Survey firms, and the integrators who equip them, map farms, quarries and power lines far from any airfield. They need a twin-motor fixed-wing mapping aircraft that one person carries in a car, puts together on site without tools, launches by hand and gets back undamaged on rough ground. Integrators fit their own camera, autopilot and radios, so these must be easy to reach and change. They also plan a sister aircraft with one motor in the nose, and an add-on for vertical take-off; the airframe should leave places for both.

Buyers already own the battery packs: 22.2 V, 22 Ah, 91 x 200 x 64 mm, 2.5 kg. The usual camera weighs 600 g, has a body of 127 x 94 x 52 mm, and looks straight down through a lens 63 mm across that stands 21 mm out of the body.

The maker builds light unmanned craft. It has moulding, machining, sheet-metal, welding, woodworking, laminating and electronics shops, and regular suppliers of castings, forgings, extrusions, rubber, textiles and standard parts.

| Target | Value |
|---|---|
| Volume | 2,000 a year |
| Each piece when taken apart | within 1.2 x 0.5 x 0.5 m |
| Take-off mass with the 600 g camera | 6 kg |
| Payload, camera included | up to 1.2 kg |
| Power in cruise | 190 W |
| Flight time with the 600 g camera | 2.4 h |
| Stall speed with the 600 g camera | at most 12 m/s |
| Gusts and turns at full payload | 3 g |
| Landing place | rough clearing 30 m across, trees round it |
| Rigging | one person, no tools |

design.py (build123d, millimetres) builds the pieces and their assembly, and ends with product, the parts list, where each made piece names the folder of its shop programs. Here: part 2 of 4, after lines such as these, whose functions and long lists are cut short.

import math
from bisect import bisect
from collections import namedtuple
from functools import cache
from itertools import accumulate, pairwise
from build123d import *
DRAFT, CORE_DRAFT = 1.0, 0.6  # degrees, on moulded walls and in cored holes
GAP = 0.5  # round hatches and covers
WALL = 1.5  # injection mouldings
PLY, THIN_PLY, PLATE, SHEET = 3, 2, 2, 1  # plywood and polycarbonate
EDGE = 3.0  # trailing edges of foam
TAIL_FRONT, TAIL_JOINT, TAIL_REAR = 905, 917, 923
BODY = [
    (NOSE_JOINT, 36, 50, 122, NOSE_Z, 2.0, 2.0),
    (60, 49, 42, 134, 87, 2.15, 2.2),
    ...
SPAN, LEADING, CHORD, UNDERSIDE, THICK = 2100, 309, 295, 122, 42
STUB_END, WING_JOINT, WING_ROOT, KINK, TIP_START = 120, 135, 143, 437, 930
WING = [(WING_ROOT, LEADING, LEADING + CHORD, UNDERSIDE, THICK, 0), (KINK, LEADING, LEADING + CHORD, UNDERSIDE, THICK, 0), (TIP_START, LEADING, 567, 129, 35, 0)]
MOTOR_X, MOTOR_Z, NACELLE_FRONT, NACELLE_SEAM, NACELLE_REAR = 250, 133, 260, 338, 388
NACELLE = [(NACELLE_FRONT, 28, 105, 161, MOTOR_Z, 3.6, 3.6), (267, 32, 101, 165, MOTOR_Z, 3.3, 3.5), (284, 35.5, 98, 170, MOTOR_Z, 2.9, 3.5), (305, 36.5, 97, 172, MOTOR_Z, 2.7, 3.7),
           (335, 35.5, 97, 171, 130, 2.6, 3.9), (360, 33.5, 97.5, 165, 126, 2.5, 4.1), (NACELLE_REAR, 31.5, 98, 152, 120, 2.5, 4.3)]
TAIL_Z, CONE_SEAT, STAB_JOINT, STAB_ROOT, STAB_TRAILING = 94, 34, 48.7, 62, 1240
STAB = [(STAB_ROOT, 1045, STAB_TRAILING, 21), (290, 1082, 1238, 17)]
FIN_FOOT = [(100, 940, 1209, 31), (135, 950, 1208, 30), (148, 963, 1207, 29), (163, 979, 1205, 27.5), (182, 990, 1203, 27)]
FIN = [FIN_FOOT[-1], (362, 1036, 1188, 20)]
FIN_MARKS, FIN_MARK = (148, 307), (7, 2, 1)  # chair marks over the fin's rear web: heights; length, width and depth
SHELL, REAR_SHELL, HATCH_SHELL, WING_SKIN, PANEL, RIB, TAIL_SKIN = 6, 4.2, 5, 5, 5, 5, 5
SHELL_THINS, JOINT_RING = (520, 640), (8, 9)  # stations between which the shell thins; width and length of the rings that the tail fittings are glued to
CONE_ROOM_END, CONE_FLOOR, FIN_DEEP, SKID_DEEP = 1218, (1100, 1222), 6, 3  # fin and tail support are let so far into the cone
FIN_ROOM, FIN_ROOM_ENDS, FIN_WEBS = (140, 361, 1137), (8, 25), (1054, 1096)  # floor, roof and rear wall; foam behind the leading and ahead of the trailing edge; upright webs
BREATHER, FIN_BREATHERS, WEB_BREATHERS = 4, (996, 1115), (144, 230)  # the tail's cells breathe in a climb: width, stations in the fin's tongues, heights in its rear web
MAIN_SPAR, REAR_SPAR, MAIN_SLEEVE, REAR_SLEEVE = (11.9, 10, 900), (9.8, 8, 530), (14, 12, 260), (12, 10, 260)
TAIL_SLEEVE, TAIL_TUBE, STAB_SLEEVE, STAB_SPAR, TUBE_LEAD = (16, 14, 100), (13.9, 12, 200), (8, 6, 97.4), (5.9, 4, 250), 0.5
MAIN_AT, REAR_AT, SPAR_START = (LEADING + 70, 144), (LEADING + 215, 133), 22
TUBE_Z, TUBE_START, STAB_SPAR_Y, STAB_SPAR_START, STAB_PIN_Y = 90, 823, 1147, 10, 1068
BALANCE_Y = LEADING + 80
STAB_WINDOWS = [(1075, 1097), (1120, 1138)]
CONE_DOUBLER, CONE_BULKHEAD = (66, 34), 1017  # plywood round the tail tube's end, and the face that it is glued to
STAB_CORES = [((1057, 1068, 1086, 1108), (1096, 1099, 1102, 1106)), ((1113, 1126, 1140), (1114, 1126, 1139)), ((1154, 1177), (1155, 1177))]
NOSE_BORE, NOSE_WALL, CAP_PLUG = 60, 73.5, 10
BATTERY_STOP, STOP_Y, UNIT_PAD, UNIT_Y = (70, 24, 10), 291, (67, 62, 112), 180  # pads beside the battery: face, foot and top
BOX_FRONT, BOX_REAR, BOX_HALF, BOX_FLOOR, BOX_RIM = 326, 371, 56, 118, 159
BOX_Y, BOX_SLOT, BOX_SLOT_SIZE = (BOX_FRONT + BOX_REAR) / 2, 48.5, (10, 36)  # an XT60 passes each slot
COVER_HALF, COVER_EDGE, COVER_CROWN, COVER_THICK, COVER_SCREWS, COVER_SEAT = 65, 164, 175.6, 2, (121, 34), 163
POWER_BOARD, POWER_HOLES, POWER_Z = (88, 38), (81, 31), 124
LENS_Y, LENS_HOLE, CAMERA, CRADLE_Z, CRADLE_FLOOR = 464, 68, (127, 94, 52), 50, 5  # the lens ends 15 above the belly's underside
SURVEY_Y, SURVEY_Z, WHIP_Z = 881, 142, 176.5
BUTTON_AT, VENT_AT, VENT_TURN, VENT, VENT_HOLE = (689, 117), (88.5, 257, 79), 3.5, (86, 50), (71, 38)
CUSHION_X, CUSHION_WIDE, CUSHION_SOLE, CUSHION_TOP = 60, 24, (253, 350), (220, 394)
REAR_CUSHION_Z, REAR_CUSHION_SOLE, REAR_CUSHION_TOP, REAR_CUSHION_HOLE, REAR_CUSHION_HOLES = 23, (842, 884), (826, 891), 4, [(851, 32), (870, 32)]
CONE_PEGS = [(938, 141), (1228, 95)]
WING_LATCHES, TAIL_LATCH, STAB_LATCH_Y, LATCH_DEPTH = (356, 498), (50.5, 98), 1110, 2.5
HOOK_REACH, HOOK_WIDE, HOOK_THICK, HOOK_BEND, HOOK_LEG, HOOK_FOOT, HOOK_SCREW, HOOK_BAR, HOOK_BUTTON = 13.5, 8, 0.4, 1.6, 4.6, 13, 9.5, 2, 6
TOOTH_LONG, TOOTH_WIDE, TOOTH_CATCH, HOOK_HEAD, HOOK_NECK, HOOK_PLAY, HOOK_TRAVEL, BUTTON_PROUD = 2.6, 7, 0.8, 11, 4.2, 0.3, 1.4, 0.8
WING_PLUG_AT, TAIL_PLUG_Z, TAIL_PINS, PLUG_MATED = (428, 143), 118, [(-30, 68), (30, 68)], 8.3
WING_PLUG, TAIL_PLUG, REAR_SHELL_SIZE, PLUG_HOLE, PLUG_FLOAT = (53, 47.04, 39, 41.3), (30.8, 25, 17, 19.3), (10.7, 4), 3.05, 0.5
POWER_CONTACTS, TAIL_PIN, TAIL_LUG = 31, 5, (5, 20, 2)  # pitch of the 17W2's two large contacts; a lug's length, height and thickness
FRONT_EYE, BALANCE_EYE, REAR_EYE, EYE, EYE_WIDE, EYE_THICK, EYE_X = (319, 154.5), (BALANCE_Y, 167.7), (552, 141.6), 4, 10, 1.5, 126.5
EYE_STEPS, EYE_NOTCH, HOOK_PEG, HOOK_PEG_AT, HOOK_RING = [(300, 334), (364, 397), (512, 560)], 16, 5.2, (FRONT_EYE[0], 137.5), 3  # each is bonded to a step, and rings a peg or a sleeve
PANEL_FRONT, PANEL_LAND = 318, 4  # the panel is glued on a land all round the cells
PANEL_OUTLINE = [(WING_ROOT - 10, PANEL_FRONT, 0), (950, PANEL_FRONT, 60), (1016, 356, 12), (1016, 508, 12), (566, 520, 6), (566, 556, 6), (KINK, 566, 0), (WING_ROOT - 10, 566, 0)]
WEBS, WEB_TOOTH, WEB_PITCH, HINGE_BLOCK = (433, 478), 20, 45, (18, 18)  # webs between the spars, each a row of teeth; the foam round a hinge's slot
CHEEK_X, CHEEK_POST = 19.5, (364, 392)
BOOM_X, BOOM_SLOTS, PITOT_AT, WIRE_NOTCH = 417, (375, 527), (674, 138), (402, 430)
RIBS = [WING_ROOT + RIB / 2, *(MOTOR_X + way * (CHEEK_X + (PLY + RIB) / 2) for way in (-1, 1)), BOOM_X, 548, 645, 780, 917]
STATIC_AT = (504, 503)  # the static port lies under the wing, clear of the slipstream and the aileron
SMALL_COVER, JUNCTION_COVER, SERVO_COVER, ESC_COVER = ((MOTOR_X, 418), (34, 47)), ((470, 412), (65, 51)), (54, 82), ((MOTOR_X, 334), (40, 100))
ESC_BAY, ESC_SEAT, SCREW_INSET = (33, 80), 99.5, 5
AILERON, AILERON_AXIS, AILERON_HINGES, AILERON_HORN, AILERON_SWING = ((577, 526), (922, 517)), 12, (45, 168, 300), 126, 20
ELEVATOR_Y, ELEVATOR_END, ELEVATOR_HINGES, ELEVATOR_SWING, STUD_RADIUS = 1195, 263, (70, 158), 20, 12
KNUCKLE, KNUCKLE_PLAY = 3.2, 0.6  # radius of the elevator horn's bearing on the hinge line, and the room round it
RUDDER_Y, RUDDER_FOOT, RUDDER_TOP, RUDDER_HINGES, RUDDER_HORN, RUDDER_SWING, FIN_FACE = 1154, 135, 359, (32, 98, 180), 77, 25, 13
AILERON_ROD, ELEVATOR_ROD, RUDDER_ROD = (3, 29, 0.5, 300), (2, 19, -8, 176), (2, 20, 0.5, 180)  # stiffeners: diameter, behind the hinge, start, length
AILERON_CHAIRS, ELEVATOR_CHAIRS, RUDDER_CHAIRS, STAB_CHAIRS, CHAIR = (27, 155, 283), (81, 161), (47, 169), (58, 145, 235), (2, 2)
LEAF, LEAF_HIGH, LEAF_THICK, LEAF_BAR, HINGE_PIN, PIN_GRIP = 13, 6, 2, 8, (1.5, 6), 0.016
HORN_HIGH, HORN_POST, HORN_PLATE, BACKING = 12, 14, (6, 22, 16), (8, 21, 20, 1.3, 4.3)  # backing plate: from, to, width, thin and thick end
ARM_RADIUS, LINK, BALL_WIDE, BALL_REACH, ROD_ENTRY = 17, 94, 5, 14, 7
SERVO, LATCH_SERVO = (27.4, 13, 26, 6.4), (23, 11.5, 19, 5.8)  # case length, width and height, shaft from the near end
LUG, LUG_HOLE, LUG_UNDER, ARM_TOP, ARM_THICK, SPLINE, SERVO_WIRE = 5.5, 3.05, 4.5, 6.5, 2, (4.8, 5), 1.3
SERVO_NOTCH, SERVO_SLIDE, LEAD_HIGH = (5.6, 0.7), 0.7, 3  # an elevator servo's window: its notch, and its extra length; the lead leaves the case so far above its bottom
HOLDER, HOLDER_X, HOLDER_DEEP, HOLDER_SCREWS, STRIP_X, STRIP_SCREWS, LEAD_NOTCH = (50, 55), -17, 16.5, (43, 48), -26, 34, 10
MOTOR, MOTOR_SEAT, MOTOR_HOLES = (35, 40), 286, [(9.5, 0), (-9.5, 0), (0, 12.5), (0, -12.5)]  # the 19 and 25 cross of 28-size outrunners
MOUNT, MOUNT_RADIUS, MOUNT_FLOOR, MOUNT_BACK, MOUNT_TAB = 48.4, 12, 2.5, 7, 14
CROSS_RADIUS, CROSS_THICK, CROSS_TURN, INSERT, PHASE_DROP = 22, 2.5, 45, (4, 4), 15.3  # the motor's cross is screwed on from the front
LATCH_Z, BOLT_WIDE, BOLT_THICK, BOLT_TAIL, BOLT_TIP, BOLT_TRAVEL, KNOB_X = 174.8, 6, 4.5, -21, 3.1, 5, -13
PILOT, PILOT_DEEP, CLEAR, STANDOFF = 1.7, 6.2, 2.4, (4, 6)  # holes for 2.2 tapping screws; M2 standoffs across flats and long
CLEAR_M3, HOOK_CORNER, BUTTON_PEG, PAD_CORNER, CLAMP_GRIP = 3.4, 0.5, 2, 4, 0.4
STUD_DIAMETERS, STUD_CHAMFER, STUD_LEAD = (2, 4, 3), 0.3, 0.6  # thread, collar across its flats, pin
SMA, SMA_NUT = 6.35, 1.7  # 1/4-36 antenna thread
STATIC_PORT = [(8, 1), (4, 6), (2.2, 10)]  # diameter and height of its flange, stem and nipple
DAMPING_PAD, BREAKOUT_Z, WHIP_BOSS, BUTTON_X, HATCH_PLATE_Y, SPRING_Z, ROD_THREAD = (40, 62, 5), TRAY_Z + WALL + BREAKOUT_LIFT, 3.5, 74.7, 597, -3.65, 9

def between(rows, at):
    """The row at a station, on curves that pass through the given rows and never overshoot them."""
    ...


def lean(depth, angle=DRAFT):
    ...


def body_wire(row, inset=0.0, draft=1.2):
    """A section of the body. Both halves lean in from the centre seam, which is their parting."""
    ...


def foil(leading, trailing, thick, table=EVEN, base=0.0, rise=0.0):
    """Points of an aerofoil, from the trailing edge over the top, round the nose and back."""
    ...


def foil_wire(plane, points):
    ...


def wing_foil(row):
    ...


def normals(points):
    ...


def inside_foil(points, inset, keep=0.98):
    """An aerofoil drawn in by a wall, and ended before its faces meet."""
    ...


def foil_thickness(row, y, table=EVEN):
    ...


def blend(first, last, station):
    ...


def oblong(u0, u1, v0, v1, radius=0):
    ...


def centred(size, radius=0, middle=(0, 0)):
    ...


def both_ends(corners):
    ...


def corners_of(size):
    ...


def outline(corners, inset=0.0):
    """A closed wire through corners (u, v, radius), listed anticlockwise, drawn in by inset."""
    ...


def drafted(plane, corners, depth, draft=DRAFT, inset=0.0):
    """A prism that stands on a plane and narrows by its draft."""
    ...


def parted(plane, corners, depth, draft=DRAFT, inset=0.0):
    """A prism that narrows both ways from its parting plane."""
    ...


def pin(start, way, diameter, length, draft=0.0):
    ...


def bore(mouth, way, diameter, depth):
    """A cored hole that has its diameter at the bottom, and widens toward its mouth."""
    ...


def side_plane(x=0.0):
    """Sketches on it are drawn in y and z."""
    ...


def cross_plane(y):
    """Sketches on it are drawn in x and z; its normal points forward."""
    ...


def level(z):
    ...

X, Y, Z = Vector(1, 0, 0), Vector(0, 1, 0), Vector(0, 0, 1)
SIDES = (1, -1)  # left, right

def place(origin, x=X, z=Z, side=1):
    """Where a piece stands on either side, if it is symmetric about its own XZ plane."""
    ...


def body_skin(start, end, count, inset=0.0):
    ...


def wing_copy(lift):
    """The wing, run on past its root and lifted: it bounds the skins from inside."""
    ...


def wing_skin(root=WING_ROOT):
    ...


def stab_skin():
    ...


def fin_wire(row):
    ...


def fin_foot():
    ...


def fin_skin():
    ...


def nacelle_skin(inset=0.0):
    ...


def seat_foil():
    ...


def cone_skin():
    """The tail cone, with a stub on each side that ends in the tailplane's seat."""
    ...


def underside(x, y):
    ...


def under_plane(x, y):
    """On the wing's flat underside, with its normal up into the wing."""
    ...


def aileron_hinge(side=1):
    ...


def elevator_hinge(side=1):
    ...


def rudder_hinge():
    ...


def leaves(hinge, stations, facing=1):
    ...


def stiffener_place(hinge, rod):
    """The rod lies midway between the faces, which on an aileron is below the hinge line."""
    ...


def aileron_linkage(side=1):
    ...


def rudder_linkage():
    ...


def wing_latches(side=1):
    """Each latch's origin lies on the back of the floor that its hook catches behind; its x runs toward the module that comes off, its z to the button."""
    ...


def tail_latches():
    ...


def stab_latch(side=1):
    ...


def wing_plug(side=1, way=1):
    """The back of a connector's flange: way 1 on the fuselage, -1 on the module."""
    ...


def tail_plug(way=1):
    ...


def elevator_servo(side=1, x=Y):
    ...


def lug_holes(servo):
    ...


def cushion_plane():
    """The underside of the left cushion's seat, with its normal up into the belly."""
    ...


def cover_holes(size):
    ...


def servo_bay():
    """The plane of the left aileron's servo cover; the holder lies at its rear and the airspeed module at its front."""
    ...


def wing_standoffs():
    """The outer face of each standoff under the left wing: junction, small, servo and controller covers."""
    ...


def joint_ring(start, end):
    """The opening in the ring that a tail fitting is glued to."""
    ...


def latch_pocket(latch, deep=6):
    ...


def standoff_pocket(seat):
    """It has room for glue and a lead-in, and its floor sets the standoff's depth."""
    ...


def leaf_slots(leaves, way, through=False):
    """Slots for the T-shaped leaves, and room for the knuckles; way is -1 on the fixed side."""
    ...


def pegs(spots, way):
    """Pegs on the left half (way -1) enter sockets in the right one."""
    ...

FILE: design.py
def cushion(x, floor, wide, sole, top, ramp):
    """Ramps rise from both ends of the sole to a steep rim that meets the belly."""
    ends = [(level(floor), oblong(x - wide / 2 + 2, x + wide / 2 - 2, *sole, wide / 2 - 3)),
            (level(floor + ramp), oblong(x - wide / 2, x + wide / 2, *top, wide / 2 - 1)),
            (level(floor + ramp + 30), oblong(x - wide / 2 - 1, x + wide / 2 + 1, top[0] - 4, top[1] + 4, wide / 2))]
    return Solid.make_loft([plane * outline(corners) for plane, corners in ends], ruled=True)


def make_left_cushion():
    with BuildPart() as pad:
        add(cushion(CUSHION_X, 0, CUSHION_WIDE, CUSHION_SOLE, CUSHION_TOP, 17))
        split(bisect_by=cushion_plane(), keep=Keep.BOTTOM)
    return pad.part


def make_right_cushion():
    with BuildPart() as pad:
        add(make_left_cushion())
        mirror(about=Plane.YZ, mode=Mode.REPLACE)
    return pad.part


def make_rear_cushion():
    with BuildPart() as pad:
        add(cushion(0, REAR_CUSHION_Z, 30, REAR_CUSHION_SOLE, REAR_CUSHION_TOP, 11))
        add(body_skin(810, TAIL_FRONT, 6), mode=Mode.SUBTRACT)
        add([pin((-20, *spot), X, REAR_CUSHION_HOLE, 40) for spot in REAR_CUSHION_HOLES], mode=Mode.SUBTRACT)
    return pad.part


def make_camera_cradle():
    with BuildPart() as cradle:
        with BuildSketch():
            RectangleRounded(CAMERA[0] + 10, CAMERA[1] + 10, 10)
        extrude(amount=CRADLE_FLOOR + 12, taper=DRAFT)
        with BuildSketch(level(CRADLE_FLOOR)):
            RectangleRounded(CAMERA[0] - 2, CAMERA[1] - 2, 5)  # it grips the camera
        extrude(amount=12, taper=-DRAFT / 2, mode=Mode.SUBTRACT)
        Hole(LENS_HOLE / 2 - 1)
    return cradle.part


def make_damping_pad():
    return block(DAMPING_PAD, PAD_CORNER)


def make_battery_stop():
    return block(BATTERY_STOP, PAD_CORNER)


# ---------------------------------------------------------------- foam: wings

def hinge_wedge(hinge, lead, bevel, gap, draft, start=0.0):
    """All that lies behind a hinge line, between the ends of its surface."""
    wires = []
    for height in (-30, 0, 30):
        front, end = lead + math.copysign(lean(height, bevel), bevel), gap + math.copysign(lean(height, draft), draft)
        spots = [(front, start + end), (120, start + end), (120, hinge.length - end), (front, hinge.length - end)]
        wires.append(Wire.make_polygon([hinge.origin + hinge.out * height + hinge.aft * a + hinge.along * b for a, b in spots]))
    return Solid.make_loft(wires, ruled=True)


def surface_stock(hinge, swing, start=0.0):
    return hinge_wedge(hinge, 0, swing + 1, 1, DRAFT, start)


def surface_gap(hinge, start=0.0):
    return hinge_wedge(hinge, -1, -DRAFT, 0, -DRAFT, start)


def stiffener_bed(hinge, rod):
    return stiffener_place(hinge, rod) * pin((0, 0, 0), Z, rod[0], rod[3])


def chair_slots(rod_place, diameter, stations):
    """The rod lies along z, with the chord along x."""
    thick, reach = CHAIR
    return [rod_place * parted(Plane.XZ, centred((diameter + 2 * reach, thick), 0.5, (0, station)), 16, -DRAFT) for station in stations]


def stiffener_seat(hinge, rod, stations):
    return [stiffener_bed(hinge, rod), *chair_slots(stiffener_place(hinge, rod), rod[0], stations)]


def horn_seats(link):
    start, end, wide, _, _ = BACKING
    return [link.horn * pin((HORN_POST, 0, 1), -Z, 5.6, 20), link.backing * drafted(level(0), oblong(start, end, -wide / 2, wide / 2, 2), 10, -DRAFT, -0.1)]


def panel_prism(inset=0.0):
    return drafted(level(112), PANEL_OUTLINE, 38, DRAFT / 2, inset)


def tooth_stations():
    """The teeth of a web stand evenly between the ribs, except over the nacelle; leads and hoses pass between them."""
    bays = [(a, b, round((b - a) / WEB_PITCH)) for a, b in pairwise([*RIBS, PANEL_OUTLINE[3][0]]) if not a < MOTOR_X < b]
    return [a + (b - a) * (k + 0.5) / count for a, b, count in bays for k in range(count)]


def spar_props():
    """They rise from the panel to the spars: one in the slot of each rib, and a row of teeth between the ribs."""
    props = []
    for (diameter, _, length), (y, z) in ((MAIN_SPAR, MAIN_AT), (REAR_SPAR, REAR_AT)):
        for x, size in [(x, (RIB - 0.2, diameter - 0.2)) for x in RIBS] + [(x, (WEB_TOOTH, RIB)) for x in tooth_stations()]:
            if x < SPAR_START + length:
                foot = underside(x, y).Z + PANEL / 2
                props.append(drafted(level(foot), centred(size, 0, (x, y)), z - diameter / 4 - foot).cut(pin((x - WEB_TOOTH, y, z), X, diameter, 2 * WEB_TOOTH)))
    return props


def standoff_bosses(grow=0.0):
    return [pin(seat.origin + seat.z_dir * (1 - grow), seat.z_dir, 11.5 + 2 * grow, STANDOFF[1] + 2 + grow, 3) for seat in wing_standoffs()[:10]]


def wing_webs():
    """Ribs, a web along each spar, two rows of teeth between the spars, and a block round each hinge."""
    hang = lambda corners: drafted(level(110), corners, 60, -DRAFT / 2, lean(30, DRAFT / 2))
    ribs = [hang(oblong(x - RIB / 2 - 10 * (x == RIBS[0]), x + RIB / 2, MAIN_AT[0] - MAIN_SPAR[0] if x > KINK else 300, 600)) for x in RIBS]
    beds = [hang(oblong(100, end, y - RIB / 2, y + RIB / 2)) for (y, _), end in ((MAIN_AT, SPAN / 2), (REAR_AT, AILERON[0][0]))]
    teeth = [hang(centred((WEB_TOOTH, RIB), 0, (x, y))) for x in tooth_stations() for y in WEBS]
    blocks = [hang(centred((HINGE_BLOCK[0], 2 * HINGE_BLOCK[1] + 2), 3, tuple(leaf.position)[:2])) for leaf in leaves(aileron_hinge(), AILERON_HINGES)]
    return ribs + beds + teeth + blocks


def static_seat():
    return under_plane(*STATIC_AT)


def nacelle_seam():
    """Behind it the top of the nacelle is part of the wing."""
    return drafted(side_plane(-50), [(NACELLE_SEAM, 140, 0), (NACELLE_REAR + 5, 140, 0), (NACELLE_REAR + 5, 185, 0), (NACELLE_SEAM + 1.5, 185, 0)], 100, 0)


@cache
def make_left_wing():
    hinge = aileron_hinge()
    cells = drafted(level(115), PANEL_OUTLINE, 50, DRAFT / 2, PANEL_LAND).cut(*wing_webs())
    with BuildPart() as wing:
        add(wing_skin())
        add(Pos(MOTOR_X, 0, 0) * (nacelle_skin() & nacelle_seam()))
        add(panel_prism().cut(wing_copy(PANEL)).solids().sort_by(SortBy.VOLUME)[-1], mode=Mode.SUBTRACT)
        add(Compound(cells.solids()) & wing_copy(-WING_SKIN), mode=Mode.SUBTRACT)
        add([*standoff_bosses(0.5), drafted(Plane(aileron_linkage().holder), centred(HOLDER, 3, (HOLDER_X, 0)), -HOLDER_DEEP - WALL, DRAFT, -5)], mode=Mode.SUBTRACT)  # teeth over them end short
        for (diameter, _, length), (y, z) in ((MAIN_SPAR, MAIN_AT), (REAR_SPAR, REAR_AT)):  # the spars drop into their webs from below
            add(drafted(side_plane(SPAR_START), [(y - diameter / 2, 110, 0), (y + diameter / 2, 110, 0), (y + diameter / 2, z + diameter / 2, diameter / 2 - 0.01), (y - diameter / 2, z + diameter / 2, diameter / 2 - 0.01)],
                        length, 0), mode=Mode.SUBTRACT)
        add([drafted(side_plane(WING_ROOT - 1), oblong(WING_PLUG_AT[0] - WING_PLUG[2] / 2 - 2, WING_PLUG_AT[0] + WING_PLUG[2] / 2 + 2, 110, WING_PLUG_AT[1] + 8, 4), WEB_PITCH - 10, 0),
             drafted(side_plane(WING_ROOT + 20), oblong(*WIRE_NOTCH, 110, WING_PLUG_AT[1] + 1, 4), RIBS[5] - WING_ROOT - 10, 0),  # wire notches
             pin((PITOT_AT[0], 300, PITOT_AT[1]), Y, 4, 30)], mode=Mode.SUBTRACT)
        add(surface_gap(hinge), mode=Mode.SUBTRACT)
        add(leaf_slots(leaves(hinge, AILERON_HINGES, -1), -1), mode=Mode.SUBTRACT)
        add([leaf * drafted(level(PANEL + GAP - AILERON_AXIS), oblong(-8, -5, -3.1, 3.1), -10, 0) for leaf in leaves(hinge, AILERON_HINGES, -1)], mode=Mode.SUBTRACT)  # each knuckle's room runs on to the panel
        marks = [drafted(level(130), centred((5, 24), 2, (BOOM_X + u, y)), 45, 0) for y in BOOM_SLOTS for u in (-7, 7)] + [drafted(level(120), centred((24, 36), 4, (BOOM_X, 567)), 45, 0)]
        add([mark.cut(wing_copy(-0.8)).solids().sort_by(Axis.Z)[-1] for mark in marks], mode=Mode.SUBTRACT)  # where a boom would be strapped on
    return wing.part


def make_right_wing():
    with BuildPart() as wing:
        add(make_left_wing())
        mirror(about=Plane.YZ, mode=Mode.REPLACE)
    return wing.part


@cache
def make_left_panel():
    """The wing's lower skin: it closes the cells and props the spars."""
    holder, standoffs = Plane(aileron_linkage().holder), wing_standoffs()[:10]
    with BuildPart() as panel:
        add(wing_skin())
        add(panel_prism(0.1), mode=Mode.INTERSECT)
        add(wing_copy(PANEL), mode=Mode.SUBTRACT)
        add(spar_props() + standoff_bosses())
        add(drafted(holder.offset(-1), centred(HOLDER, 3, (HOLDER_X, 0)), -7, 3, -4))
        for middle, size in (JUNCTION_COVER, SMALL_COVER):
            add([drafted(under_plane(*middle).offset(SHEET), centred(size, 4), -3, 0, -0.2), drafted(under_plane(*middle), centred((size[0] - 8, size[1] - 23), 3), 12, 0)], mode=Mode.SUBTRACT)
        add([drafted(servo_bay().offset(SHEET), centred(SERVO_COVER, 4), -3, 0, -0.2), drafted(holder.offset(2), centred(HOLDER, 3, (HOLDER_X, 0)), -14, 0),
             drafted(servo_bay(), centred((28, 17), 2, (0, -28)), 12, 0)], mode=Mode.SUBTRACT)
        add([standoff_pocket(seat) for seat in standoffs], mode=Mode.SUBTRACT)
        add([drafted(level(115), oblong(MOTOR_X + u * CHEEK_X - PLY / 2, MOTOR_X + u * CHEEK_X + PLY / 2, *CHEEK_POST), 15, 0, -0.05) for u in SIDES], mode=Mode.SUBTRACT)
        add(drafted(level(115), centred((20, 24), 5, (MOTOR_X, 368)), 15, 0), mode=Mode.SUBTRACT)  # the controller's leads come up here
        add([static_seat() * pin((0, 0, -1), Z, diameter + 0.1, deep + 1) for diameter, deep in (STATIC_PORT[0], (STATIC_PORT[1][0], 2 * PANEL))], mode=Mode.SUBTRACT)
    return panel.part


def make_right_panel():
    with BuildPart() as panel:
        add(make_left_panel())
        mirror(about=Plane.YZ, mode=Mode.REPLACE)
    return panel.part


@cache
def make_left_aileron():
    hinge = aileron_hinge()
    with BuildPart() as aileron:
        add(wing_skin())
        add(surface_stock(hinge, AILERON_SWING), mode=Mode.INTERSECT)
        add([*leaf_slots(leaves(hinge, AILERON_HINGES, -1), 1), *horn_seats(aileron_linkage()), *stiffener_seat(hinge, AILERON_ROD, AILERON_CHAIRS)], mode=Mode.SUBTRACT)
    return aileron.part


def make_right_aileron():
    with BuildPart() as aileron:
        add(make_left_aileron())
        mirror(about=Plane.YZ, mode=Mode.REPLACE)
    return aileron.part


def nacelle_tunnel():
    section = lambda y: cross_plane(y) * outline(centred((MOUNT, MOUNT), MOUNT_RADIUS, (0, MOTOR_Z)), (MOTOR_SEAT + MOUNT_BACK - y) * lean(1) - 0.05)
    return Solid.make_loft([section(y) for y in range(NACELLE_FRONT - 10, NACELLE_REAR + 25, 20)], ruled=True)


def nacelle_bay():
    """The controller's bay, its cover's recess and the standoffs' holes."""
    plane = Plane((0, ESC_COVER[0][1], ESC_SEAT))
    holes = [standoff_pocket(Plane(plane.from_local_coords((u, v)))) for u, v in cover_holes((ESC_BAY[0], ESC_COVER[1][1]))]
    return drafted(plane, centred(ESC_COVER[1], 4), -8, -DRAFT, -0.2).fuse(drafted(plane.offset(-1), centred((ESC_BAY[0], ESC_BAY[1] - 2), 3), 13), *holes)


def make_nacelle():
    with BuildPart() as nacelle:
        add(nacelle_skin())
        add(Pos(-MOTOR_X, 0, 0) * wing_copy(0), mode=Mode.SUBTRACT)
        add(nacelle_seam(), mode=Mode.SUBTRACT)
        add(nacelle_tunnel(), mode=Mode.SUBTRACT)
        add(nacelle_bay(), mode=Mode.SUBTRACT)
        add(drafted(level(MOTOR_Z - GAP), oblong(-50, 50, NACELLE_FRONT + 1, NACELLE[3][0]), 2 * GAP, 0).cut(nacelle_skin(GAP)), mode=Mode.SUBTRACT)  # the seam along each side
    return nacelle.part


# ---------------------------------------------------------------- foam: tail

def fin_root(grow=0.0):
    """The fin's side view down to its seat in the cone, with two tongues."""
    seat = lambda y: (y, between(BODY, y)[3] - FIN_DEEP, 0)
    corners = [seat(930), seat(975), (978, 120, 2), (1002, 120, 2), seat(1005), seat(1088), (1091, 108, 2), (1132, 108, 2), seat(1135), (1215, 118, 0), (1215, 420, 0), (930, 420, 0)]
    return parted(side_plane(), corners, 20, DRAFT, -grow)


def fin_wire_slot():
    y = rudder_linkage().holder.position.Y - LEAD_NOTCH
    return drafted(side_plane(), oblong(y - 2, y + 2, 112, 175), -20, 0)


def fin_room():
    """The hollow of the fin, less its webs and a wall round the servo's pocket and its lead."""
    (floor, roof, rear), (nose, tail) = FIN_ROOM, FIN_ROOM_ENDS
    rows = [blend(*FIN, z) for z in (floor - 5, roof + 5)]
    inside = Solid.make_loft([fin_wire((z, leading + nose, trailing - tail, thick - 2 * TAIL_SKIN)) for z, leading, trailing, thick in rows], ruled=True)
    _, y, z = (rudder_linkage().holder * Pos(HOLDER_X, 0)).position
    ahead, behind, below, above = (middle + way * (size / 2 + TAIL_SKIN + 0.3) for middle, size in ((y, HOLDER[1]), (z, HOLDER[0])) for way in (-1, 1))
    front, back = (fin_wire_slot().center().Y + way * (2.3 + TAIL_SKIN) for way in (-1, 1))
    plan = parted(side_plane(), [(950, floor, 0), (front, floor, 3), (front, below, 3), (ahead, below, 5), (ahead, above, 5), (behind, above, 5), (behind, below, 5), (back, below, 3), (back, floor, 3),
                                 (rear, floor, 3), (rear, roof, 3), (950, roof, 0)], 20)
    webs = [parted(side_plane(), oblong(y - RIB / 2, y + RIB / 2, foot, roof + 5), 21, -DRAFT) for y, foot in zip(FIN_WEBS, (z, floor - 5))]
    return Compound(plan.cut(*webs).solids()) & inside


def fin_breathers():
    """Grooves in the seam lead from every cell into the cone: through the rear web, and down through both tongues."""
    down = [oblong(y - BREATHER / 2, y + BREATHER / 2, FIN_FOOT[0][0], FIN_ROOM[0] + BREATHER) for y in FIN_BREATHERS]
    across = [centred((2 * RIB, BREATHER), 0, (FIN_WEBS[-1], z)) for z in WEB_BREATHERS]
    return [parted(side_plane(), corners, BREATHER / 2, 3) for corners in down + across]


def fin_marks():
    long, wide, deep = FIN_MARK
    face = lambda z: foil_thickness(between([*FIN_FOOT, FIN[-1]], z)[1:], FIN_WEBS[-1]) / 2
    return [drafted(side_plane(side * (face(z) - deep)), centred((long, wide), 0.5, (FIN_WEBS[-1], z)), side * 5, -DRAFT) for z in FIN_MARKS for side in SIDES]


def fin_seam():
    """The left face of the fin ahead of the rudder is a panel."""
    return drafted(side_plane(), oblong(900, RUDDER_Y + 4, 90, RUDDER_TOP + 8), 20)


@cache
def whole_fin():
    hinge = rudder_hinge()
    with BuildPart() as fin:
        add(fin_skin())
        add(fin_root(), mode=Mode.INTERSECT)
        add(surface_gap(hinge), mode=Mode.SUBTRACT)
        add([*leaf_slots(leaves(hinge, RUDDER_HINGES), -1), fin_wire_slot(), *fin_room().solids(), *fin_marks(),
             drafted(Plane(rudder_linkage().holder).offset(4), centred(HOLDER, 3, (HOLDER_X, 0)), -4 - HOLDER_DEEP - WALL, DRAFT, -lean(4) - 0.05)], mode=Mode.SUBTRACT)
        add(fin_breathers(), mode=Mode.SUBTRACT)
    return fin.part


def make_fin():
    with BuildPart() as fin:
        add(whole_fin())
        add(fin_seam(), mode=Mode.SUBTRACT)
    return fin.part


def make_fin_panel():
    with BuildPart() as panel:
        add(whole_fin())
        add(fin_seam(), mode=Mode.INTERSECT)
    return panel.part


def make_rudder():
    hinge = rudder_hinge()
    with BuildPart() as rudder:
        add(fin_skin())
        add(surface_stock(hinge, RUDDER_SWING), mode=Mode.INTERSECT)
        add(drafted(side_plane(-20), [(1184, 130, 0), (1215, 130, 0), (1215, 174, 0)], 40, 0), mode=Mode.SUBTRACT)  # clipped lower corner
        add([*leaf_slots(leaves(hinge, RUDDER_HINGES), 1), *horn_seats(rudder_linkage()), *stiffener_seat(hinge, RUDDER_ROD, RUDDER_CHAIRS)], mode=Mode.SUBTRACT)
    return rudder.part


def skid_outline():
    belly = lambda y, rise: (y, between(BODY, y)[2] + rise)
    return [(*belly(1105, SKID_DEEP), 0), (*belly(1105, -1), 0), (*belly(1190, -7), 40), (*belly(1222, -8), 4), (*belly(1224, SKID_DEEP), 0)]


def fin_socket(grow=0.05):
    return fin_foot() & fin_root(grow)


def tail_lugs(grow=0.0):
    """The room of the two lugs that locate the rear tail fitting on the cone."""
    long, high, thick = TAIL_LUG
    return [drafted(cross_plane(TAIL_REAR - 0.5), centred((10, high), 0, (side * (between(BODY, TAIL_REAR)[1] - thick + 5), TAIL_LATCH[1])), -long - 0.5 - grow, 2, -grow) for side in SIDES]


def cone_floor(y):
    """The height of the flat floor over the tail support."""
    return blend(*[(end, between(BODY, end)[2] + SKID_DEEP + TAIL_SKIN) for end in CONE_FLOOR], y)[1]

@cache
def cone_half():
    """A thin shell with a ring in front, a roof under the fin, a floor over the tail support, and a bulkhead for the doubler with a stop for the tube's end."""
    stand = lambda corners: drafted(side_plane(-1), corners, 60, -DRAFT / 2)
    roof = lambda y: (y, between(BODY, y)[3] - FIN_DEEP - TAIL_SKIN, 0)
    floor = lambda y: (y, cone_floor(y), 0)
    tube_end, wire_y = TUBE_START + TAIL_TUBE[2], fin_wire_slot().center().Y
    front, rear = CONE_FLOOR
    keep = [stand([roof(TAIL_REAR), roof(rear), (rear, 160, 0), (TAIL_REAR, 160, 0)]), stand([(front, 40, 0), (rear, 40, 0), floor(rear), floor(front)]),
            stand(oblong(CONE_BULKHEAD + 0.2, CONE_BULKHEAD + RIB + 0.2, 40, TUBE_Z + CONE_DOUBLER[1] / 2)), stand(oblong(tube_end - 2, tube_end + RIB, TUBE_Z - RIB / 2, TUBE_Z + RIB / 2)),
            drafted(side_plane(CONE_SEAT - TAIL_SKIN), oblong(1035, 1125, TAIL_Z - 16, TAIL_Z + 16, 8), 20, -DRAFT / 2)]
    with BuildPart() as half:
        add(cone_skin())
        split(bisect_by=Plane.YZ)
        add(body_skin(TAIL_REAR + JOINT_RING[1], CONE_ROOM_END, 14, TAIL_SKIN).cut(*keep), mode=Mode.SUBTRACT)
        add(joint_ring(TAIL_REAR, TAIL_REAR + JOINT_RING[1]).cut(keep[0]), mode=Mode.SUBTRACT)
        add(fin_socket(), mode=Mode.SUBTRACT)
        add([pin((0, TAIL_FRONT, TUBE_Z), Y, TAIL_TUBE[0], tube_end - TAIL_FRONT), tail_lugs(0.05)[0],
             drafted(side_plane(-1), oblong(wire_y - 5, wire_y + 5, 116, 134), 9), drafted(side_plane(-1), skid_outline(), 3, 0, -0.05)], mode=Mode.SUBTRACT)
        add([pin((-1, STAB_SPAR_Y, TAIL_Z), X, STAB_SLEEVE[0], 40), latch_pocket(stab_latch(), 12),
             drafted(side_plane(-1), oblong(ELEVATOR_Y - 27.5, ELEVATOR_Y + 13, TAIL_Z - 6.8, TAIL_Z + 6.8, 1), 40, 0)], mode=Mode.SUBTRACT)
    return half.part


def make_left_cone():
    with BuildPart() as half:
        add(cone_half())
        add(pegs(CONE_PEGS, -1))
    return half.part


def make_right_cone():
    with BuildPart() as half:
        add(cone_half())
        add(pegs(CONE_PEGS, 1), mode=Mode.SUBTRACT)
        mirror(about=Plane.YZ, mode=Mode.REPLACE)
    return half.part


def tailplane_cores():
    def section(x, row, stations):
        half = lambda y: foil_thickness(row[1:], y) / 2 - TAIL_SKIN
        return side_plane(x) * outline([(y, TAIL_Z + way * half(y), 1.2 * (y in (stations[0], stations[-1]))) for way in (-1, 1) for y in stations[::-way]])
    return [Solid.make_loft([section(STAB_ROOT - 1, STAB[0], root), section(STAB[1][0], STAB[1], tip)], ruled=True) for root, tip in STAB_CORES]


def stab_spar_place():
    return place((STAB_SPAR_START, STAB_SPAR_Y, TAIL_Z), Y, X)


def make_tailplane():
    hinge = elevator_hinge()
    with BuildPart() as tailplane:
        add(stab_skin())
        add([surface_gap(hinge, -10), *tailplane_cores()], mode=Mode.SUBTRACT)
        add([*leaf_slots(leaves(hinge, ELEVATOR_HINGES), -1, True), stab_spar_place() * pin((0, 0, 0), Z, STAB_SPAR[0], STAB_SPAR[2]), *chair_slots(stab_spar_place(), STAB_SPAR[0], STAB_CHAIRS)], mode=Mode.SUBTRACT)
        add(parted(level(TAIL_Z), centred((2, 2 * (KNUCKLE + KNUCKLE_PLAY)), 0, (STAB_ROOT, ELEVATOR_Y)), 12, -DRAFT), mode=Mode.SUBTRACT)  # clear of the horn's knuckle
    return tailplane.part


def make_elevator():
    hinge = elevator_hinge()
    with BuildPart() as elevator:
        add(stab_skin())
        add(surface_stock(hinge, ELEVATOR_SWING, -10), mode=Mode.INTERSECT)
        add([*leaf_slots(leaves(hinge, ELEVATOR_HINGES), 1, True), *stiffener_seat(hinge, ELEVATOR_ROD, ELEVATOR_CHAIRS)], mode=Mode.SUBTRACT)
    return elevator.part


# ---------------------------------------------------------------- injection mouldings

def foil_tray(points, seat, joint):
    """Outside, room and mid-wall of an aerofoil tray whose floor is glued at x = seat and whose rim ends at x = joint."""
    way, slip = math.copysign(1, joint - seat), lean(joint - seat, DRAFT * 0.6)
    narrowed = [(y - slip * ny, z - slip * nz) for (y, z), (ny, nz) in zip(points, normals(points))]
    narrowed = [(y - slip * (y > points[0][0] - 1), z) for y, z in narrowed]
    loft_of = lambda *ends: Solid.make_loft([foil_wire(side_plane(x), spots) for x, spots in ends], ruled=True)
    return (loft_of((seat, points), (joint, narrowed)),
            loft_of((seat + way * WALL, inside_foil(points, WALL + 0.1, 0.978)), (joint + way, inside_foil(points, WALL - 0.1, 0.98))),
            loft_of((seat + way, inside_foil(points, 0.8, 0.99)), (joint, inside_foil(points, 0.8, 0.99))))


def catch_window(latch):
    """The hook's tip rests against its upper edge; the lower one is the stop of the release button."""
    half = HOOK_HEAD / 2 + 0.5
    return latch * drafted(side_plane(-1), oblong(-half, half, -HOOK_LEG - HOOK_THICK - HOOK_TRAVEL, 0.03 - HOOK_LEG), 3, 0)


def catch_tooth(latch):
    """Square behind, with a ramp toward the hook that comes in."""
    tip, root = -HOOK_LEG - TOOTH_CATCH, HOOK_THICK - HOOK_LEG
    return latch * drafted(cross_plane(TOOTH_WIDE / 2), [(0, tip, 0), (0.7, tip, 0), (TOOTH_LONG, root, 0), (TOOTH_LONG, root + 0.6, 0), (1, root + 2, 0), (0, root + 2, 0)], TOOTH_WIDE, 0)


def button_notch(latch):
    return latch * drafted(side_plane(HOOK_BUTTON - 2.8), oblong(-3.4, 3.4, -2, 12), 14, -3)


def hook_boss(latch, floor):
    """The boss that a latch hook is screwed to, from the module's floor, with a cheek on each side that keeps the hook from turning; and its pilot hole."""
    base, high, half = side_plane(floor), floor - HOOK_REACH, HOOK_WIDE / 2 - 0.03
    cheeks = [drafted(base, centred((WALL, 6), 0, (way * (half + WALL / 2), -HOOK_SCREW - 0.5)), -high - 1.5, DRAFT / 2) for way in SIDES]
    boss = pin((floor, 0, -HOOK_SCREW), -X, 5.4, high, DRAFT).fuse(drafted(base, centred((HOOK_WIDE + WALL, 1.2), 0, (0, -HOOK_SCREW)), -high, DRAFT / 2), *cheeks)
    return latch * boss, latch * bore((HOOK_REACH, 0, -HOOK_SCREW), X, PILOT, PILOT_DEEP + 0.6)


def plug_seat(plug, size, floor):
    """Two bosses that carry a D-sub flange; their pilot holes, and the window for its rear shell and leads."""
    _, pitch, _, rear = size
    return ([plug * pin((u * pitch / 2, 0, -floor), Z, 5, floor, DRAFT) for u in SIDES],
            [plug * bore((u * pitch / 2, 0, 0), -Z, PILOT, PILOT_DEEP) for u in SIDES] + [plug * drafted(level(-floor - 1.5), centred((rear, REAR_SHELL_SIZE[0]), 1), floor + 2, -DRAFT / 2, -PLUG_FLOAT)])


def tray_ribs(seat, way, stations, high, inside):
    return [drafted(side_plane(seat + way), oblong(y - WALL / 2, y + WALL / 2, 60, 180), way * high, DRAFT / 2) & inside for y in stations]


def make_left_stub_fitting():
    points = wing_foil(WING[0])
    outside, room, inside = foil_tray(points, STUB_END, WING_JOINT)
    bosses, holes = plug_seat(wing_plug(), WING_PLUG, (WING_ROOT - STUB_END - PLUG_MATED) / 2 - 1)
    behind = Solid.make_loft([foil_wire(side_plane(x), inside_foil(points, wall)) for x, wall in ((STUB_END - 1, WALL - 0.1), (EYE_X, WALL + 0.2))], ruled=True)
    notches = [(y - EYE_WIDE / 2 - 0.3, y + EYE_WIDE / 2 + 0.3, z - deep) for (y, z), deep in ((FRONT_EYE, EYE_NOTCH), (BALANCE_EYE, 9), (REAR_EYE, 9))]
    with BuildPart() as fitting:
        add(outside)
        add(room, mode=Mode.SUBTRACT)
        add(tray_ribs(STUB_END, 1, (465,), 6, inside))
        for front, rear in EYE_STEPS:
            add(drafted(side_plane(STUB_END + 1), oblong(front, rear, 60, 180), EYE_X - STUB_END - 1) & inside)
            add(drafted(side_plane(STUB_END - 1), oblong(front + WALL, rear - WALL, 60, 180), EYE_X - WALL - STUB_END + 1) & behind, mode=Mode.SUBTRACT)
        for (diameter, _, _), spot in ((MAIN_SLEEVE, MAIN_AT), (REAR_SLEEVE, REAR_AT)):
            add(pin((EYE_X - 1, *spot), -X, diameter + 3.6, EYE_X - STUB_END - 1, DRAFT))
            add(bore((EYE_X, *spot), -X, diameter + 0.05, EYE_X - STUB_END), mode=Mode.SUBTRACT)
        add(bosses)
        add(holes + [cut(latch) for latch in wing_latches() for cut in (catch_window, button_notch)], mode=Mode.SUBTRACT)
        add([drafted(side_plane(EYE_X), oblong(*notch, 180), 10, -DRAFT) for notch in notches], mode=Mode.SUBTRACT)
        add([catch_tooth(latch) for latch in wing_latches()])
        add(pin((EYE_X - 1, *HOOK_PEG_AT), X, HOOK_PEG, WING_JOINT - EYE_X, DRAFT / 2))
        add(bore((EYE_X - WALL, *HOOK_PEG_AT), X, HOOK_PEG - 2 * WALL - 0.2, WING_JOINT - EYE_X - 1), mode=Mode.SUBTRACT)
    return fitting.part


def make_right_stub_fitting():
    with BuildPart() as fitting:
        add(make_left_stub_fitting())
        mirror(about=Plane.YZ, mode=Mode.REPLACE)
    return fitting.part


def make_left_root_fitting():
    outside, room, inside = foil_tray(wing_foil(WING[0]), WING_ROOT, WING_JOINT)
    bosses, holes = plug_seat(wing_plug(1, -1), WING_PLUG, (WING_ROOT - STUB_END - PLUG_MATED) / 2 - 1)
    hooks, end = [hook_boss(latch, WING_ROOT - STUB_END - 1) for latch in wing_latches()], REAR_SLEEVE[2] / 2 + 0.4
    with BuildPart() as fitting:
        add(outside)
        add(room, mode=Mode.SUBTRACT)
        add(tray_ribs(WING_ROOT, -1, (334, 397, 465, 552), 4, inside))
        for (diameter, _, _), spot in ((MAIN_SPAR, MAIN_AT), (REAR_SPAR, REAR_AT)):  # the bosses end just short of the sleeves
            add(pin((WING_ROOT - 1, *spot), -X, diameter + 3.6, WING_ROOT - 1 - end, DRAFT))
            add(bore((end, *spot), X, diameter + 0.05, WING_ROOT - end), mode=Mode.SUBTRACT)
        add(bosses + [boss for boss, _ in hooks])
        add(pin(underside(WING_ROOT, BALANCE_Y) + Z * 0.2, -X, 2.4, WING_ROOT - WING_JOINT - 1, 3))  # balance mark
        add(holes + [hole for _, hole in hooks], mode=Mode.SUBTRACT)
    return fitting.part


def make_right_root_fitting():
    with BuildPart() as fitting:
        add(make_left_root_fitting())
        mirror(about=Plane.YZ, mode=Mode.REPLACE)
    return fitting.part


def tail_tray(seat):
    way, row = math.copysign(1, TAIL_JOINT - seat), between(BODY, seat)[1:]
    slip = 1.2 if way > 0 else 0.1
    loft_of = lambda *ends: Solid.make_loft([body_wire((y, *row), inset) for y, inset in ends], ruled=True)
    return (loft_of((seat, 0), (TAIL_JOINT, slip * 0.5 + 0.05)), loft_of((seat + way * WALL, WALL + slip * 0.5 + 0.2), (TAIL_JOINT + way, WALL + slip * 0.5)),
            loft_of((seat + way, 1), (TAIL_JOINT, 1.2)))


def tail_spokes(seat, way, high, inside):
    """Four ribs from the tube's boss to the rim."""
    hub = Plane((0, seat + way, TUBE_Z), x_dir=X, z_dir=Y * way)
    return [hub * Rot(0, 0, turn) * drafted(level(0), oblong(0, 80, -0.6, 0.6), high, DRAFT / 2) & inside for turn in (10 * way, 180 - 10 * way, 65 * way, 115 * way)]


def tail_windows(seat):
    """They lighten the floor, above the tube and between the ribs."""
    windows = [centred((18, 26), 6, (side * 27, 113)) for side in SIDES] + [centred((44, 9), 4, (0, 133)), centred((14, 13), 5, (0, 61))]
    return [drafted(cross_plane(seat + 3), window, 6, 0) for window in windows]


def make_front_tail_fitting():
    outside, room, inside = tail_tray(TAIL_FRONT)
    bosses, holes = plug_seat(tail_plug(), TAIL_PLUG, (TAIL_REAR - TAIL_FRONT - PLUG_MATED) / 2 - 1)
    with BuildPart() as fitting:
        add(outside)
        add(room, mode=Mode.SUBTRACT)
        add(tail_spokes(TAIL_FRONT, 1, 5, inside))
        add([pin((0, TAIL_FRONT + 1, TUBE_Z), Y, TAIL_SLEEVE[0] + 3.6, TAIL_JOINT - TAIL_FRONT - 1, DRAFT), *bosses, *[pin((x, TAIL_FRONT + 1, z), Y, TAIL_PIN + 3.6, TAIL_JOINT - TAIL_FRONT - 1, DRAFT) for x, z in TAIL_PINS]])
        add([bore((0, TAIL_JOINT, TUBE_Z), -Y, TAIL_SLEEVE[0] + 0.05, TAIL_JOINT - TAIL_FRONT), *holes, *[bore((x, TAIL_JOINT, z), -Y, TAIL_PIN - 0.1, TAIL_JOINT - TAIL_FRONT) for x, z in TAIL_PINS],
             *[cut(latch) for latch in tail_latches() for cut in (catch_window, button_notch)], *tail_windows(TAIL_FRONT)], mode=Mode.SUBTRACT)
        add([catch_tooth(latch) for latch in tail_latches()])
    return fitting.part


def make_rear_tail_fitting():
    outside, room, inside = tail_tray(TAIL_REAR)
    bosses, holes = plug_seat(tail_plug(-1), TAIL_PLUG, (TAIL_REAR - TAIL_FRONT - PLUG_MATED) / 2 - 1)
    hooks = [hook_boss(latch, TAIL_REAR - TAIL_FRONT - 1) for latch in tail_latches()]
    with BuildPart() as fitting:
        add(outside)
        add(room, mode=Mode.SUBTRACT)
        add(tail_spokes(TAIL_REAR, -1, 3, inside))
        add([pin((0, TAIL_REAR - 1, TUBE_Z), -Y, TAIL_TUBE[0] + 3.6, TAIL_REAR - TAIL_JOINT - 1, DRAFT), *bosses, *[boss for boss, _ in hooks],
             *[pin((x, TAIL_REAR - 1, z), -Y, TAIL_PIN, 14, DRAFT) for x, z in TAIL_PINS]])
        add([lug & body_skin(TAIL_REAR - 1, TAIL_REAR + 9, 2, 0.15) for lug in tail_lugs()])
        add([bore((0, TAIL_JOINT, TUBE_Z), Y, TAIL_TUBE[0] + 0.05, TAIL_REAR - TAIL_JOINT), *holes, *[hole for _, hole in hooks], *tail_windows(TAIL_REAR)], mode=Mode.SUBTRACT)
    return fitting.part


def stab_windows(seat, high):
    """They lighten a tailplane fitting's floor, ahead of the latch and behind it."""
    return [drafted(side_plane(seat - 2), oblong(*span, TAIL_Z - high / 2, TAIL_Z + high / 2, 4), 4, 0) for span in STAB_WINDOWS]


def make_seat_fitting():
    """On the cone; it carries the elevator servo. Alike above and below, so that it serves both sides."""
    outside, room, _ = foil_tray(seat_foil(), CONE_SEAT, STAB_JOINT)
    latches = [stab_latch(), place((CONE_SEAT, STAB_LATCH_Y, TAIL_Z - HOOK_SCREW), X, -Z)]
    servo, (length, wide, _, shaft) = elevator_servo(), SERVO
    # The servo goes in against the window's front edge, so that its lead passes the notch at the rear, and is then slid back against the notch's shoulders
    (notch, deep), front = SERVO_NOTCH, shaft - length - SERVO_SLIDE
    window = both_ends([(front, wide / 2, 0), (shaft, wide / 2, 0), (shaft, notch / 2, 0), (shaft + deep, notch / 2, 0)])
    with BuildPart() as fitting:
        add(outside)
        add(room, mode=Mode.SUBTRACT)
        add([pin((CONE_SEAT + 1, y, TAIL_Z), X, diameter, STAB_JOINT - CONE_SEAT - 1, DRAFT) for y, diameter in ((STAB_SPAR_Y, STAB_SLEEVE[0] + 3.6), (STAB_PIN_Y, 7.4))])
        add([servo * pin((x, y, -LUG_UNDER - 1), -Z, 4.8, 4, DRAFT) for x, y in lug_holes(SERVO)])
        add([*[bore((STAB_JOINT, y, TAIL_Z), -X, diameter, STAB_JOINT - CONE_SEAT) for y, diameter in ((STAB_SPAR_Y, STAB_SLEEVE[0] + 0.05), (STAB_PIN_Y, 4.1))],
             servo * drafted(level(-LUG_UNDER + 1), window, -7, -DRAFT / 2, -0.2),
             *[servo * bore((x, y, -LUG_UNDER), -Z, PILOT, 5) for x, y in lug_holes(SERVO)],
             *[cut(latch) for latch in latches for cut in (catch_window, button_notch)], *stab_windows(CONE_SEAT, 12)], mode=Mode.SUBTRACT)
        add([catch_tooth(latch) for latch in latches])
    return fitting.part


def make_tailplane_fitting():
    outside, room, inside = foil_tray(foil(STAB[0][1] - 1, *STAB[0][2:], base=TAIL_Z), STAB_ROOT, STAB_JOINT)
    ahead = lambda y, draft: drafted(side_plane(STAB_ROOT + 1), oblong(1000, y, 50, 150), -16, draft)
    (boss, hole), clear = hook_boss(stab_latch(), STAB_ROOT - CONE_SEAT - 1), KNUCKLE + KNUCKLE_PLAY
    with BuildPart() as fitting:
        add(outside & ahead(ELEVATOR_Y - 1, DRAFT))
        add(room & ahead(ELEVATOR_Y - clear - WALL - 0.3, -DRAFT / 2), mode=Mode.SUBTRACT)
        add(drafted(side_plane(STAB_ROOT + 1), centred((2 * clear, 2 * clear), 2.5, (ELEVATOR_Y, TAIL_Z)), -16, -DRAFT / 2), mode=Mode.SUBTRACT)  # round the horn's knuckle
        add([boss, pin((STAB_ROOT - 1, STAB_SPAR_Y, TAIL_Z), -X, STAB_SPAR[0] + 3.6, STAB_ROOT - STAB_JOINT - 1, DRAFT), pin((STAB_ROOT - 1, STAB_PIN_Y, TAIL_Z), -X, 4.2, 20, DRAFT / 2)])
        add(tray_ribs(STAB_ROOT, -1, (STAB_PIN_Y,), STAB_ROOT - STAB_JOINT - 1.5, inside))  # it props the pin
        add([hole, bore((STAB_JOINT, STAB_SPAR_Y, TAIL_Z), X, STAB_SPAR[0] + 0.05, STAB_ROOT - STAB_JOINT), *stab_windows(STAB_ROOT, 10)], mode=Mode.SUBTRACT)
        add(bore((STAB_ROOT - WALL, sum(STAB_CORES[-1][0]) / 2, TAIL_Z), X, BREATHER, 2 * WALL), mode=Mode.SUBTRACT)  # the rear core breathes here, the others by the windows
    return fitting.part


def make_elevator_horn():
    """Caps the elevator's root. Its knuckle rides on the pivot stud, the drive stud enters its slot and the stiffener its bore; z runs inboard from the foam."""
    deep, chord, half = STAB_ROOT - STAB_JOINT - 1, STAB_TRAILING - ELEVATOR_Y, foil_thickness(STAB[0][1:], ELEVATOR_Y + 2) / 2
    with BuildPart() as horn:
        with BuildSketch():
            Polygon((0, 0), (2.6, -half), (chord, -EDGE / 2), (chord, EDGE / 2), (2.6, half), align=None)
        extrude(amount=deep, taper=DRAFT / 2)
        add(pin((0, 0, 0), Z, 2 * KNUCKLE, deep, DRAFT / 2))
        for start, end in ((KNUCKLE + 0.3, STUD_RADIUS - 4), (ELEVATOR_ROD[1] + 2.6, chord - 9)):
            high = lambda x: half - (half - EDGE / 2) * (x - 2.6) / (chord - 2.6) - WALL
            add(drafted(level(deep), [(start, -high(start) + 0.6, 0), (end, -high(end), 0), (end, high(end), 0), (start, high(start) - 0.6, 0)], WALL - deep, DRAFT / 2), mode=Mode.SUBTRACT)
        add([bore((0, 0, deep), -Z, STUD_DIAMETERS[2], deep - WALL), pin((0, 0, deep), -Z, STUD_DIAMETERS[2] + 1.2, 0.6, 45)], mode=Mode.SUBTRACT)
        slot = centred((STUD_DIAMETERS[2] + 1.6, STUD_DIAMETERS[2] + 0.2), STUD_DIAMETERS[2] / 2, (STUD_RADIUS, 0))  # the arm's hole need not lie just at its radius
        add([drafted(level(deep), slot, -9, DRAFT / 2), drafted(level(deep), slot, -0.6, 45, -0.5), bore((ELEVATOR_ROD[1], 0, 0), Z, ELEVATOR_ROD[0] + 0.05, 0.4 - ELEVATOR_ROD[2])], mode=Mode.SUBTRACT)
    return horn.part


def make_latch_button():
    with BuildPart() as button:
        with BuildSketch():
            RectangleRounded(4, 6, 1)
        extrude(amount=HOOK_LEG + LATCH_DEPTH + BUTTON_PROUD, taper=DRAFT)
        fillet(button.faces().sort_by(Axis.Z)[-1].edges(), 0.6)
        with BuildSketch():
            Circle(BUTTON_PEG / 2 - 0.05)
        extrude(amount=-1)
    return button.part


def leaf_sketch(way, start):
    with BuildSketch() as tee:
        with Locations((way * (start + LEAF) / 2, 0)):
            Rectangle(LEAF - start, LEAF_THICK)
        with Locations((way * (LEAF - 1), 0)):
            Rectangle(2, LEAF_BAR)
    return tee.sketch


def make_hinge_fork():
    """The pin lies along y."""
    with BuildPart() as fork:
        extrude(leaf_sketch(-1, 5), LEAF_HIGH / 2, both=True)
        with BuildSketch(Plane.XZ):
            Circle(LEAF_HIGH / 2)
            Rectangle(5.8, LEAF_HIGH, align=(Align.MAX, Align.CENTER))
        extrude(amount=HINGE_PIN[1] / 2, both=True)
        Box(7.2, LEAF_THICK + 0.6, LEAF_HIGH, mode=Mode.SUBTRACT)
        Cylinder(HINGE_PIN[0] / 2 - PIN_GRIP / 2, HINGE_PIN[1], rotation=(90, 0, 0), mode=Mode.SUBTRACT)
    return fork.part


def make_hinge_tongue():
    with BuildPart() as tongue:
        extrude(leaf_sketch(1, 0), LEAF_HIGH / 2, both=True)
        Cylinder(LEAF_HIGH / 2, LEAF_THICK, rotation=(90, 0, 0))
        Cylinder(HINGE_PIN[0] / 2 + 0.1, LEAF_THICK, rotation=(90, 0, 0), mode=Mode.SUBTRACT)
    return tongue.part


def make_control_horn():
    """The origin lies on the skin over the hinge line; x runs aft and z outward."""
    start, end, wide = HORN_PLATE
    with BuildPart() as horn:
        add(parted(Plane.XZ, oblong(start, end, -0.07, WALL), wide / 2, DRAFT / 2))
        with BuildSketch(Plane.XZ):
            Polygon((start + 0.5, 1), (end - 1, 1), (2, HORN_HIGH + 2.2), (-2, HORN_HIGH - 2.2), align=None)
            with Locations((0, HORN_HIGH)):
                Circle(3)
                Circle(1.05, mode=Mode.SUBTRACT)
        extrude(amount=ARM_THICK / 2, both=True)
        add(pin((HORN_POST, 0, 0.5), -Z, 5.5, 9, CORE_DRAFT))
        add(bore((HORN_POST, 0, -8.5), Z, PILOT, 8), mode=Mode.SUBTRACT)
    return horn.part


def make_backing_plate():
    start, end, wide, thin, thick = BACKING
    with BuildPart() as plate:
        add(drafted(level(0), oblong(start, end, -wide / 2, wide / 2, 2), thick))
        split(bisect_by=Plane((end, 0, thin), z_dir=(thick - thin, 0, end - start)), keep=Keep.BOTTOM)
        with Locations((HORN_POST, 0, thick)):
            CounterBoreHole(CLEAR / 2, 2.4, thick - 1.2)
    return plate.part


def holder_screws():
    return [(HOLDER_X + x, y) for x, y in corners_of(HOLDER_SCREWS)]


def make_servo_holder():
    """Its rim is z = 0; the servo lies on its side with the shaft along x, and its link at x = 0."""
    floor, case_top, half = -HOLDER_DEEP, -ARM_TOP - BALL_WIDE / 2, SERVO[0] / 2 + 0.15
    with BuildPart() as holder:
        add(drafted(level(0), centred(HOLDER, 3, (HOLDER_X, 0)), floor - WALL))
        add(drafted(level(0), centred(HOLDER, 3, (HOLDER_X, 0)), floor, DRAFT, WALL), mode=Mode.SUBTRACT)
        add([pin((x, y, floor - 0.5), Z, 5.2, HOLDER_DEEP + 0.5, DRAFT / 2) for x, y in holder_screws()])
        add([pin((STRIP_X, v * STRIP_SCREWS / 2, floor - 0.5), Z, 5.2, SERVO[1] - CLAMP_GRIP + 0.5, DRAFT / 2) for v in SIDES])  # the strip bows over the servo
        for x in (case_top - LUG_UNDER - 0.75, case_top - LUG_UNDER + 2.75):  # ribs take the lugs between them
            add([drafted(level(floor - 0.5), oblong(x - 0.6, x + 0.6, *sorted((v * half, v * (half + 7)))), 6.5, DRAFT / 2) for v in SIDES])
        add([bore((x, y, 0), -Z, PILOT, PILOT_DEEP) for x, y in holder_screws()] + [bore((STRIP_X, v * STRIP_SCREWS / 2, floor + SERVO[1] - CLAMP_GRIP), -Z, PILOT, PILOT_DEEP) for v in SIDES], mode=Mode.SUBTRACT)
        add([drafted(level(1), oblong(HOLDER_X - 27, HOLDER_X - 22, v * LEAD_NOTCH - 3.2, v * LEAD_NOTCH + 3.2), -14, 3) for v in SIDES], mode=Mode.SUBTRACT)  # the lead leaves by either notch
    return holder.part


def cross_screws():
    return [(spot.position.X, spot.position.Y) for spot in PolarLocations(CROSS_RADIUS, 4, CROSS_TURN).local_locations]


def make_motor_mount():
    """The motor's base is z = 0, and the rim shows in the nacelle's mouth."""
    deep, floor = MOTOR_SEAT - NACELLE_FRONT, MOUNT_FLOOR - MOUNT_BACK
    with BuildPart() as mount:
        with BuildSketch(level(-MOUNT_BACK)):
            RectangleRounded(MOUNT, MOUNT, MOUNT_RADIUS)
        extrude(amount=deep + MOUNT_BACK, taper=DRAFT)
        with BuildSketch(level(floor)):
            RectangleRounded(MOUNT - 5, MOUNT - 5, MOUNT_RADIUS - 2)
        extrude(amount=deep - floor, taper=-DRAFT / 2, mode=Mode.SUBTRACT)
        with BuildSketch(level(floor)):
            with Locations(*cross_screws()):
                Circle(5)
        extrude(amount=-CROSS_THICK - floor)
        with BuildSketch(level(-MOUNT_BACK)):
            Circle(7)
            with Locations(*cross_screws()):
                Circle(INSERT[0] / 2)
            with GridLocations(2 * PHASE_DROP, 0, 2, 1):
                SlotOverall(14, 6, rotation=90)  # the three leads, and cooling air
            with GridLocations(0, 2 * CHEEK_X, 1, 2):
                Rectangle(MOUNT_TAB + 0.2, PLY + 0.2)
        extrude(amount=MOUNT_BACK, mode=Mode.SUBTRACT)
    return mount.part


def make_nose_mount():
    """The seat of the single-motor version's motor; it stiffens the nose."""
    with BuildPart() as mount:
        add(pin((0, 0, 0), Z, NOSE_BORE - 0.05, 10, DRAFT))
        add(pin((0, 0, 10), -Z, NOSE_BORE - 2 * WALL - 0.3, 10 - WALL, DRAFT), mode=Mode.SUBTRACT)
        fillet(mount.edges().filter_by_position(Axis.Z, WALL - 0.1, WALL + 0.1), WALL / 2)
        with BuildSketch():
            Circle(6)
            with Locations(*MOTOR_HOLES):
                Circle(CLEAR_M3 / 2)
            with PolarLocations(19, 4, 45):
                Circle(6)
        extrude(amount=WALL, mode=Mode.SUBTRACT)
    return mount.part


def make_vent_cover():
    with BuildPart() as cover:
        with BuildSketch():
            RectangleRounded(*VENT, 5)
        extrude(amount=WALL)
        with BuildSketch(level(WALL)):
            with GridLocations(24, 0, 3, 1):
                RectangleRounded(15, 36, 3)
        extrude(amount=1.5, taper=30)
        with BuildSketch():
            with GridLocations(24, 0, 3, 1):
                RectangleRounded(9, 30, 2)
        extrude(amount=3, mode=Mode.SUBTRACT)
    return cover.part


def under_cover(drop=0.0):
    """All that lies below the distribution cover's crown, less a drop."""
    radius = (COVER_HALF ** 2 + (COVER_CROWN - COVER_EDGE) ** 2) / (2 * (COVER_CROWN - COVER_EDGE))
    return Solid.make_cylinder(radius - drop, 120, Plane((0, BOX_Y - 60, COVER_CROWN - radius), x_dir=-Z, z_dir=Y))


def cover_screws():
    return [(x, BOX_Y + y) for x, y in corners_of(COVER_SCREWS)]


def make_distribution_box():
    plan, floor = oblong(-BOX_HALF, BOX_HALF, BOX_FRONT, BOX_REAR, 4), BOX_FLOOR + WALL
    with BuildPart() as box:
        add(drafted(level(BOX_RIM), plan, BOX_FLOOR - BOX_RIM))
        add(drafted(level(BOX_RIM), plan, 16, DRAFT / 2) & under_cover(COVER_THICK + 0.1))
        add(drafted(level(BOX_RIM), oblong(-COVER_HALF + 1, COVER_HALF - 1, BOX_FRONT, BOX_REAR, 4), -WALL))  # flange
        add(drafted(level(floor), plan, 60, -DRAFT, WALL + lean(BOX_RIM - BOX_FLOOR)), mode=Mode.SUBTRACT)
        add(drafted(level(BOX_RIM + 3), oblong(-BOX_HALF - 1, -BOX_HALF + 3, 300, 400), 9, 0), mode=Mode.SUBTRACT)
        add(drafted(level(BOX_RIM + 3), oblong(BOX_HALF - 3, BOX_HALF + 1, 300, 400), 9, 0), mode=Mode.SUBTRACT)
        add([pin((x, y, BOX_RIM - 0.5), Z, 5.2, COVER_SEAT - BOX_RIM + 0.5, DRAFT) for x, y in cover_screws()])
        add([pin((x, BOX_Y + y, floor - 0.5), Z, 5.2, POWER_Z - floor + 0.5, DRAFT) for x, y in corners_of(POWER_HOLES)])
        add([bore((x, y, COVER_SEAT), -Z, PILOT, PILOT_DEEP) for x, y in cover_screws()] + [bore((x, BOX_Y + y, POWER_Z), -Z, PILOT, PILOT_DEEP) for x, y in corners_of(POWER_HOLES)], mode=Mode.SUBTRACT)
        add([drafted(level(floor + 1), centred(BOX_SLOT_SIZE, 3, (u * BOX_SLOT, BOX_Y)), -4, 0) for u in SIDES], mode=Mode.SUBTRACT)  # leads
        add(drafted(level(LATCH_Z - 7), oblong(-5.5, 5.5, 300, 400), 10, -3), mode=Mode.SUBTRACT)  # the hatch bolts reach under the cover here
    return box.part


def make_distribution_cover():
    with BuildPart() as cover:
        add(drafted(level(BOX_RIM), oblong(-COVER_HALF, COVER_HALF, BOX_FRONT - 0.8, BOX_REAR + 0.8, 3), 20, 0))
        add(under_cover(), mode=Mode.INTERSECT)
        add(under_cover(COVER_THICK), mode=Mode.SUBTRACT)
        add([pin((x, y, COVER_SEAT), Z, 6.4, 5) & under_cover(0.5) for x, y in cover_screws()])
        add(pin((0, BOX_Y, WHIP_Z - WHIP_BOSS), Z, 15, WHIP_BOSS))
        add([cut for x, y in cover_screws() for cut in (pin((x, y, BOX_RIM), Z, CLEAR, 10), pin((x, y, COVER_SEAT + 1.2), Z, 4.8, 5), pin((x, y, COVER_SEAT), -Z, 5.6, 3))], mode=Mode.SUBTRACT)
        add(pin((0, BOX_Y, BOX_RIM), Z, SMA + 0.25, 20), mode=Mode.SUBTRACT)
    return cover.part
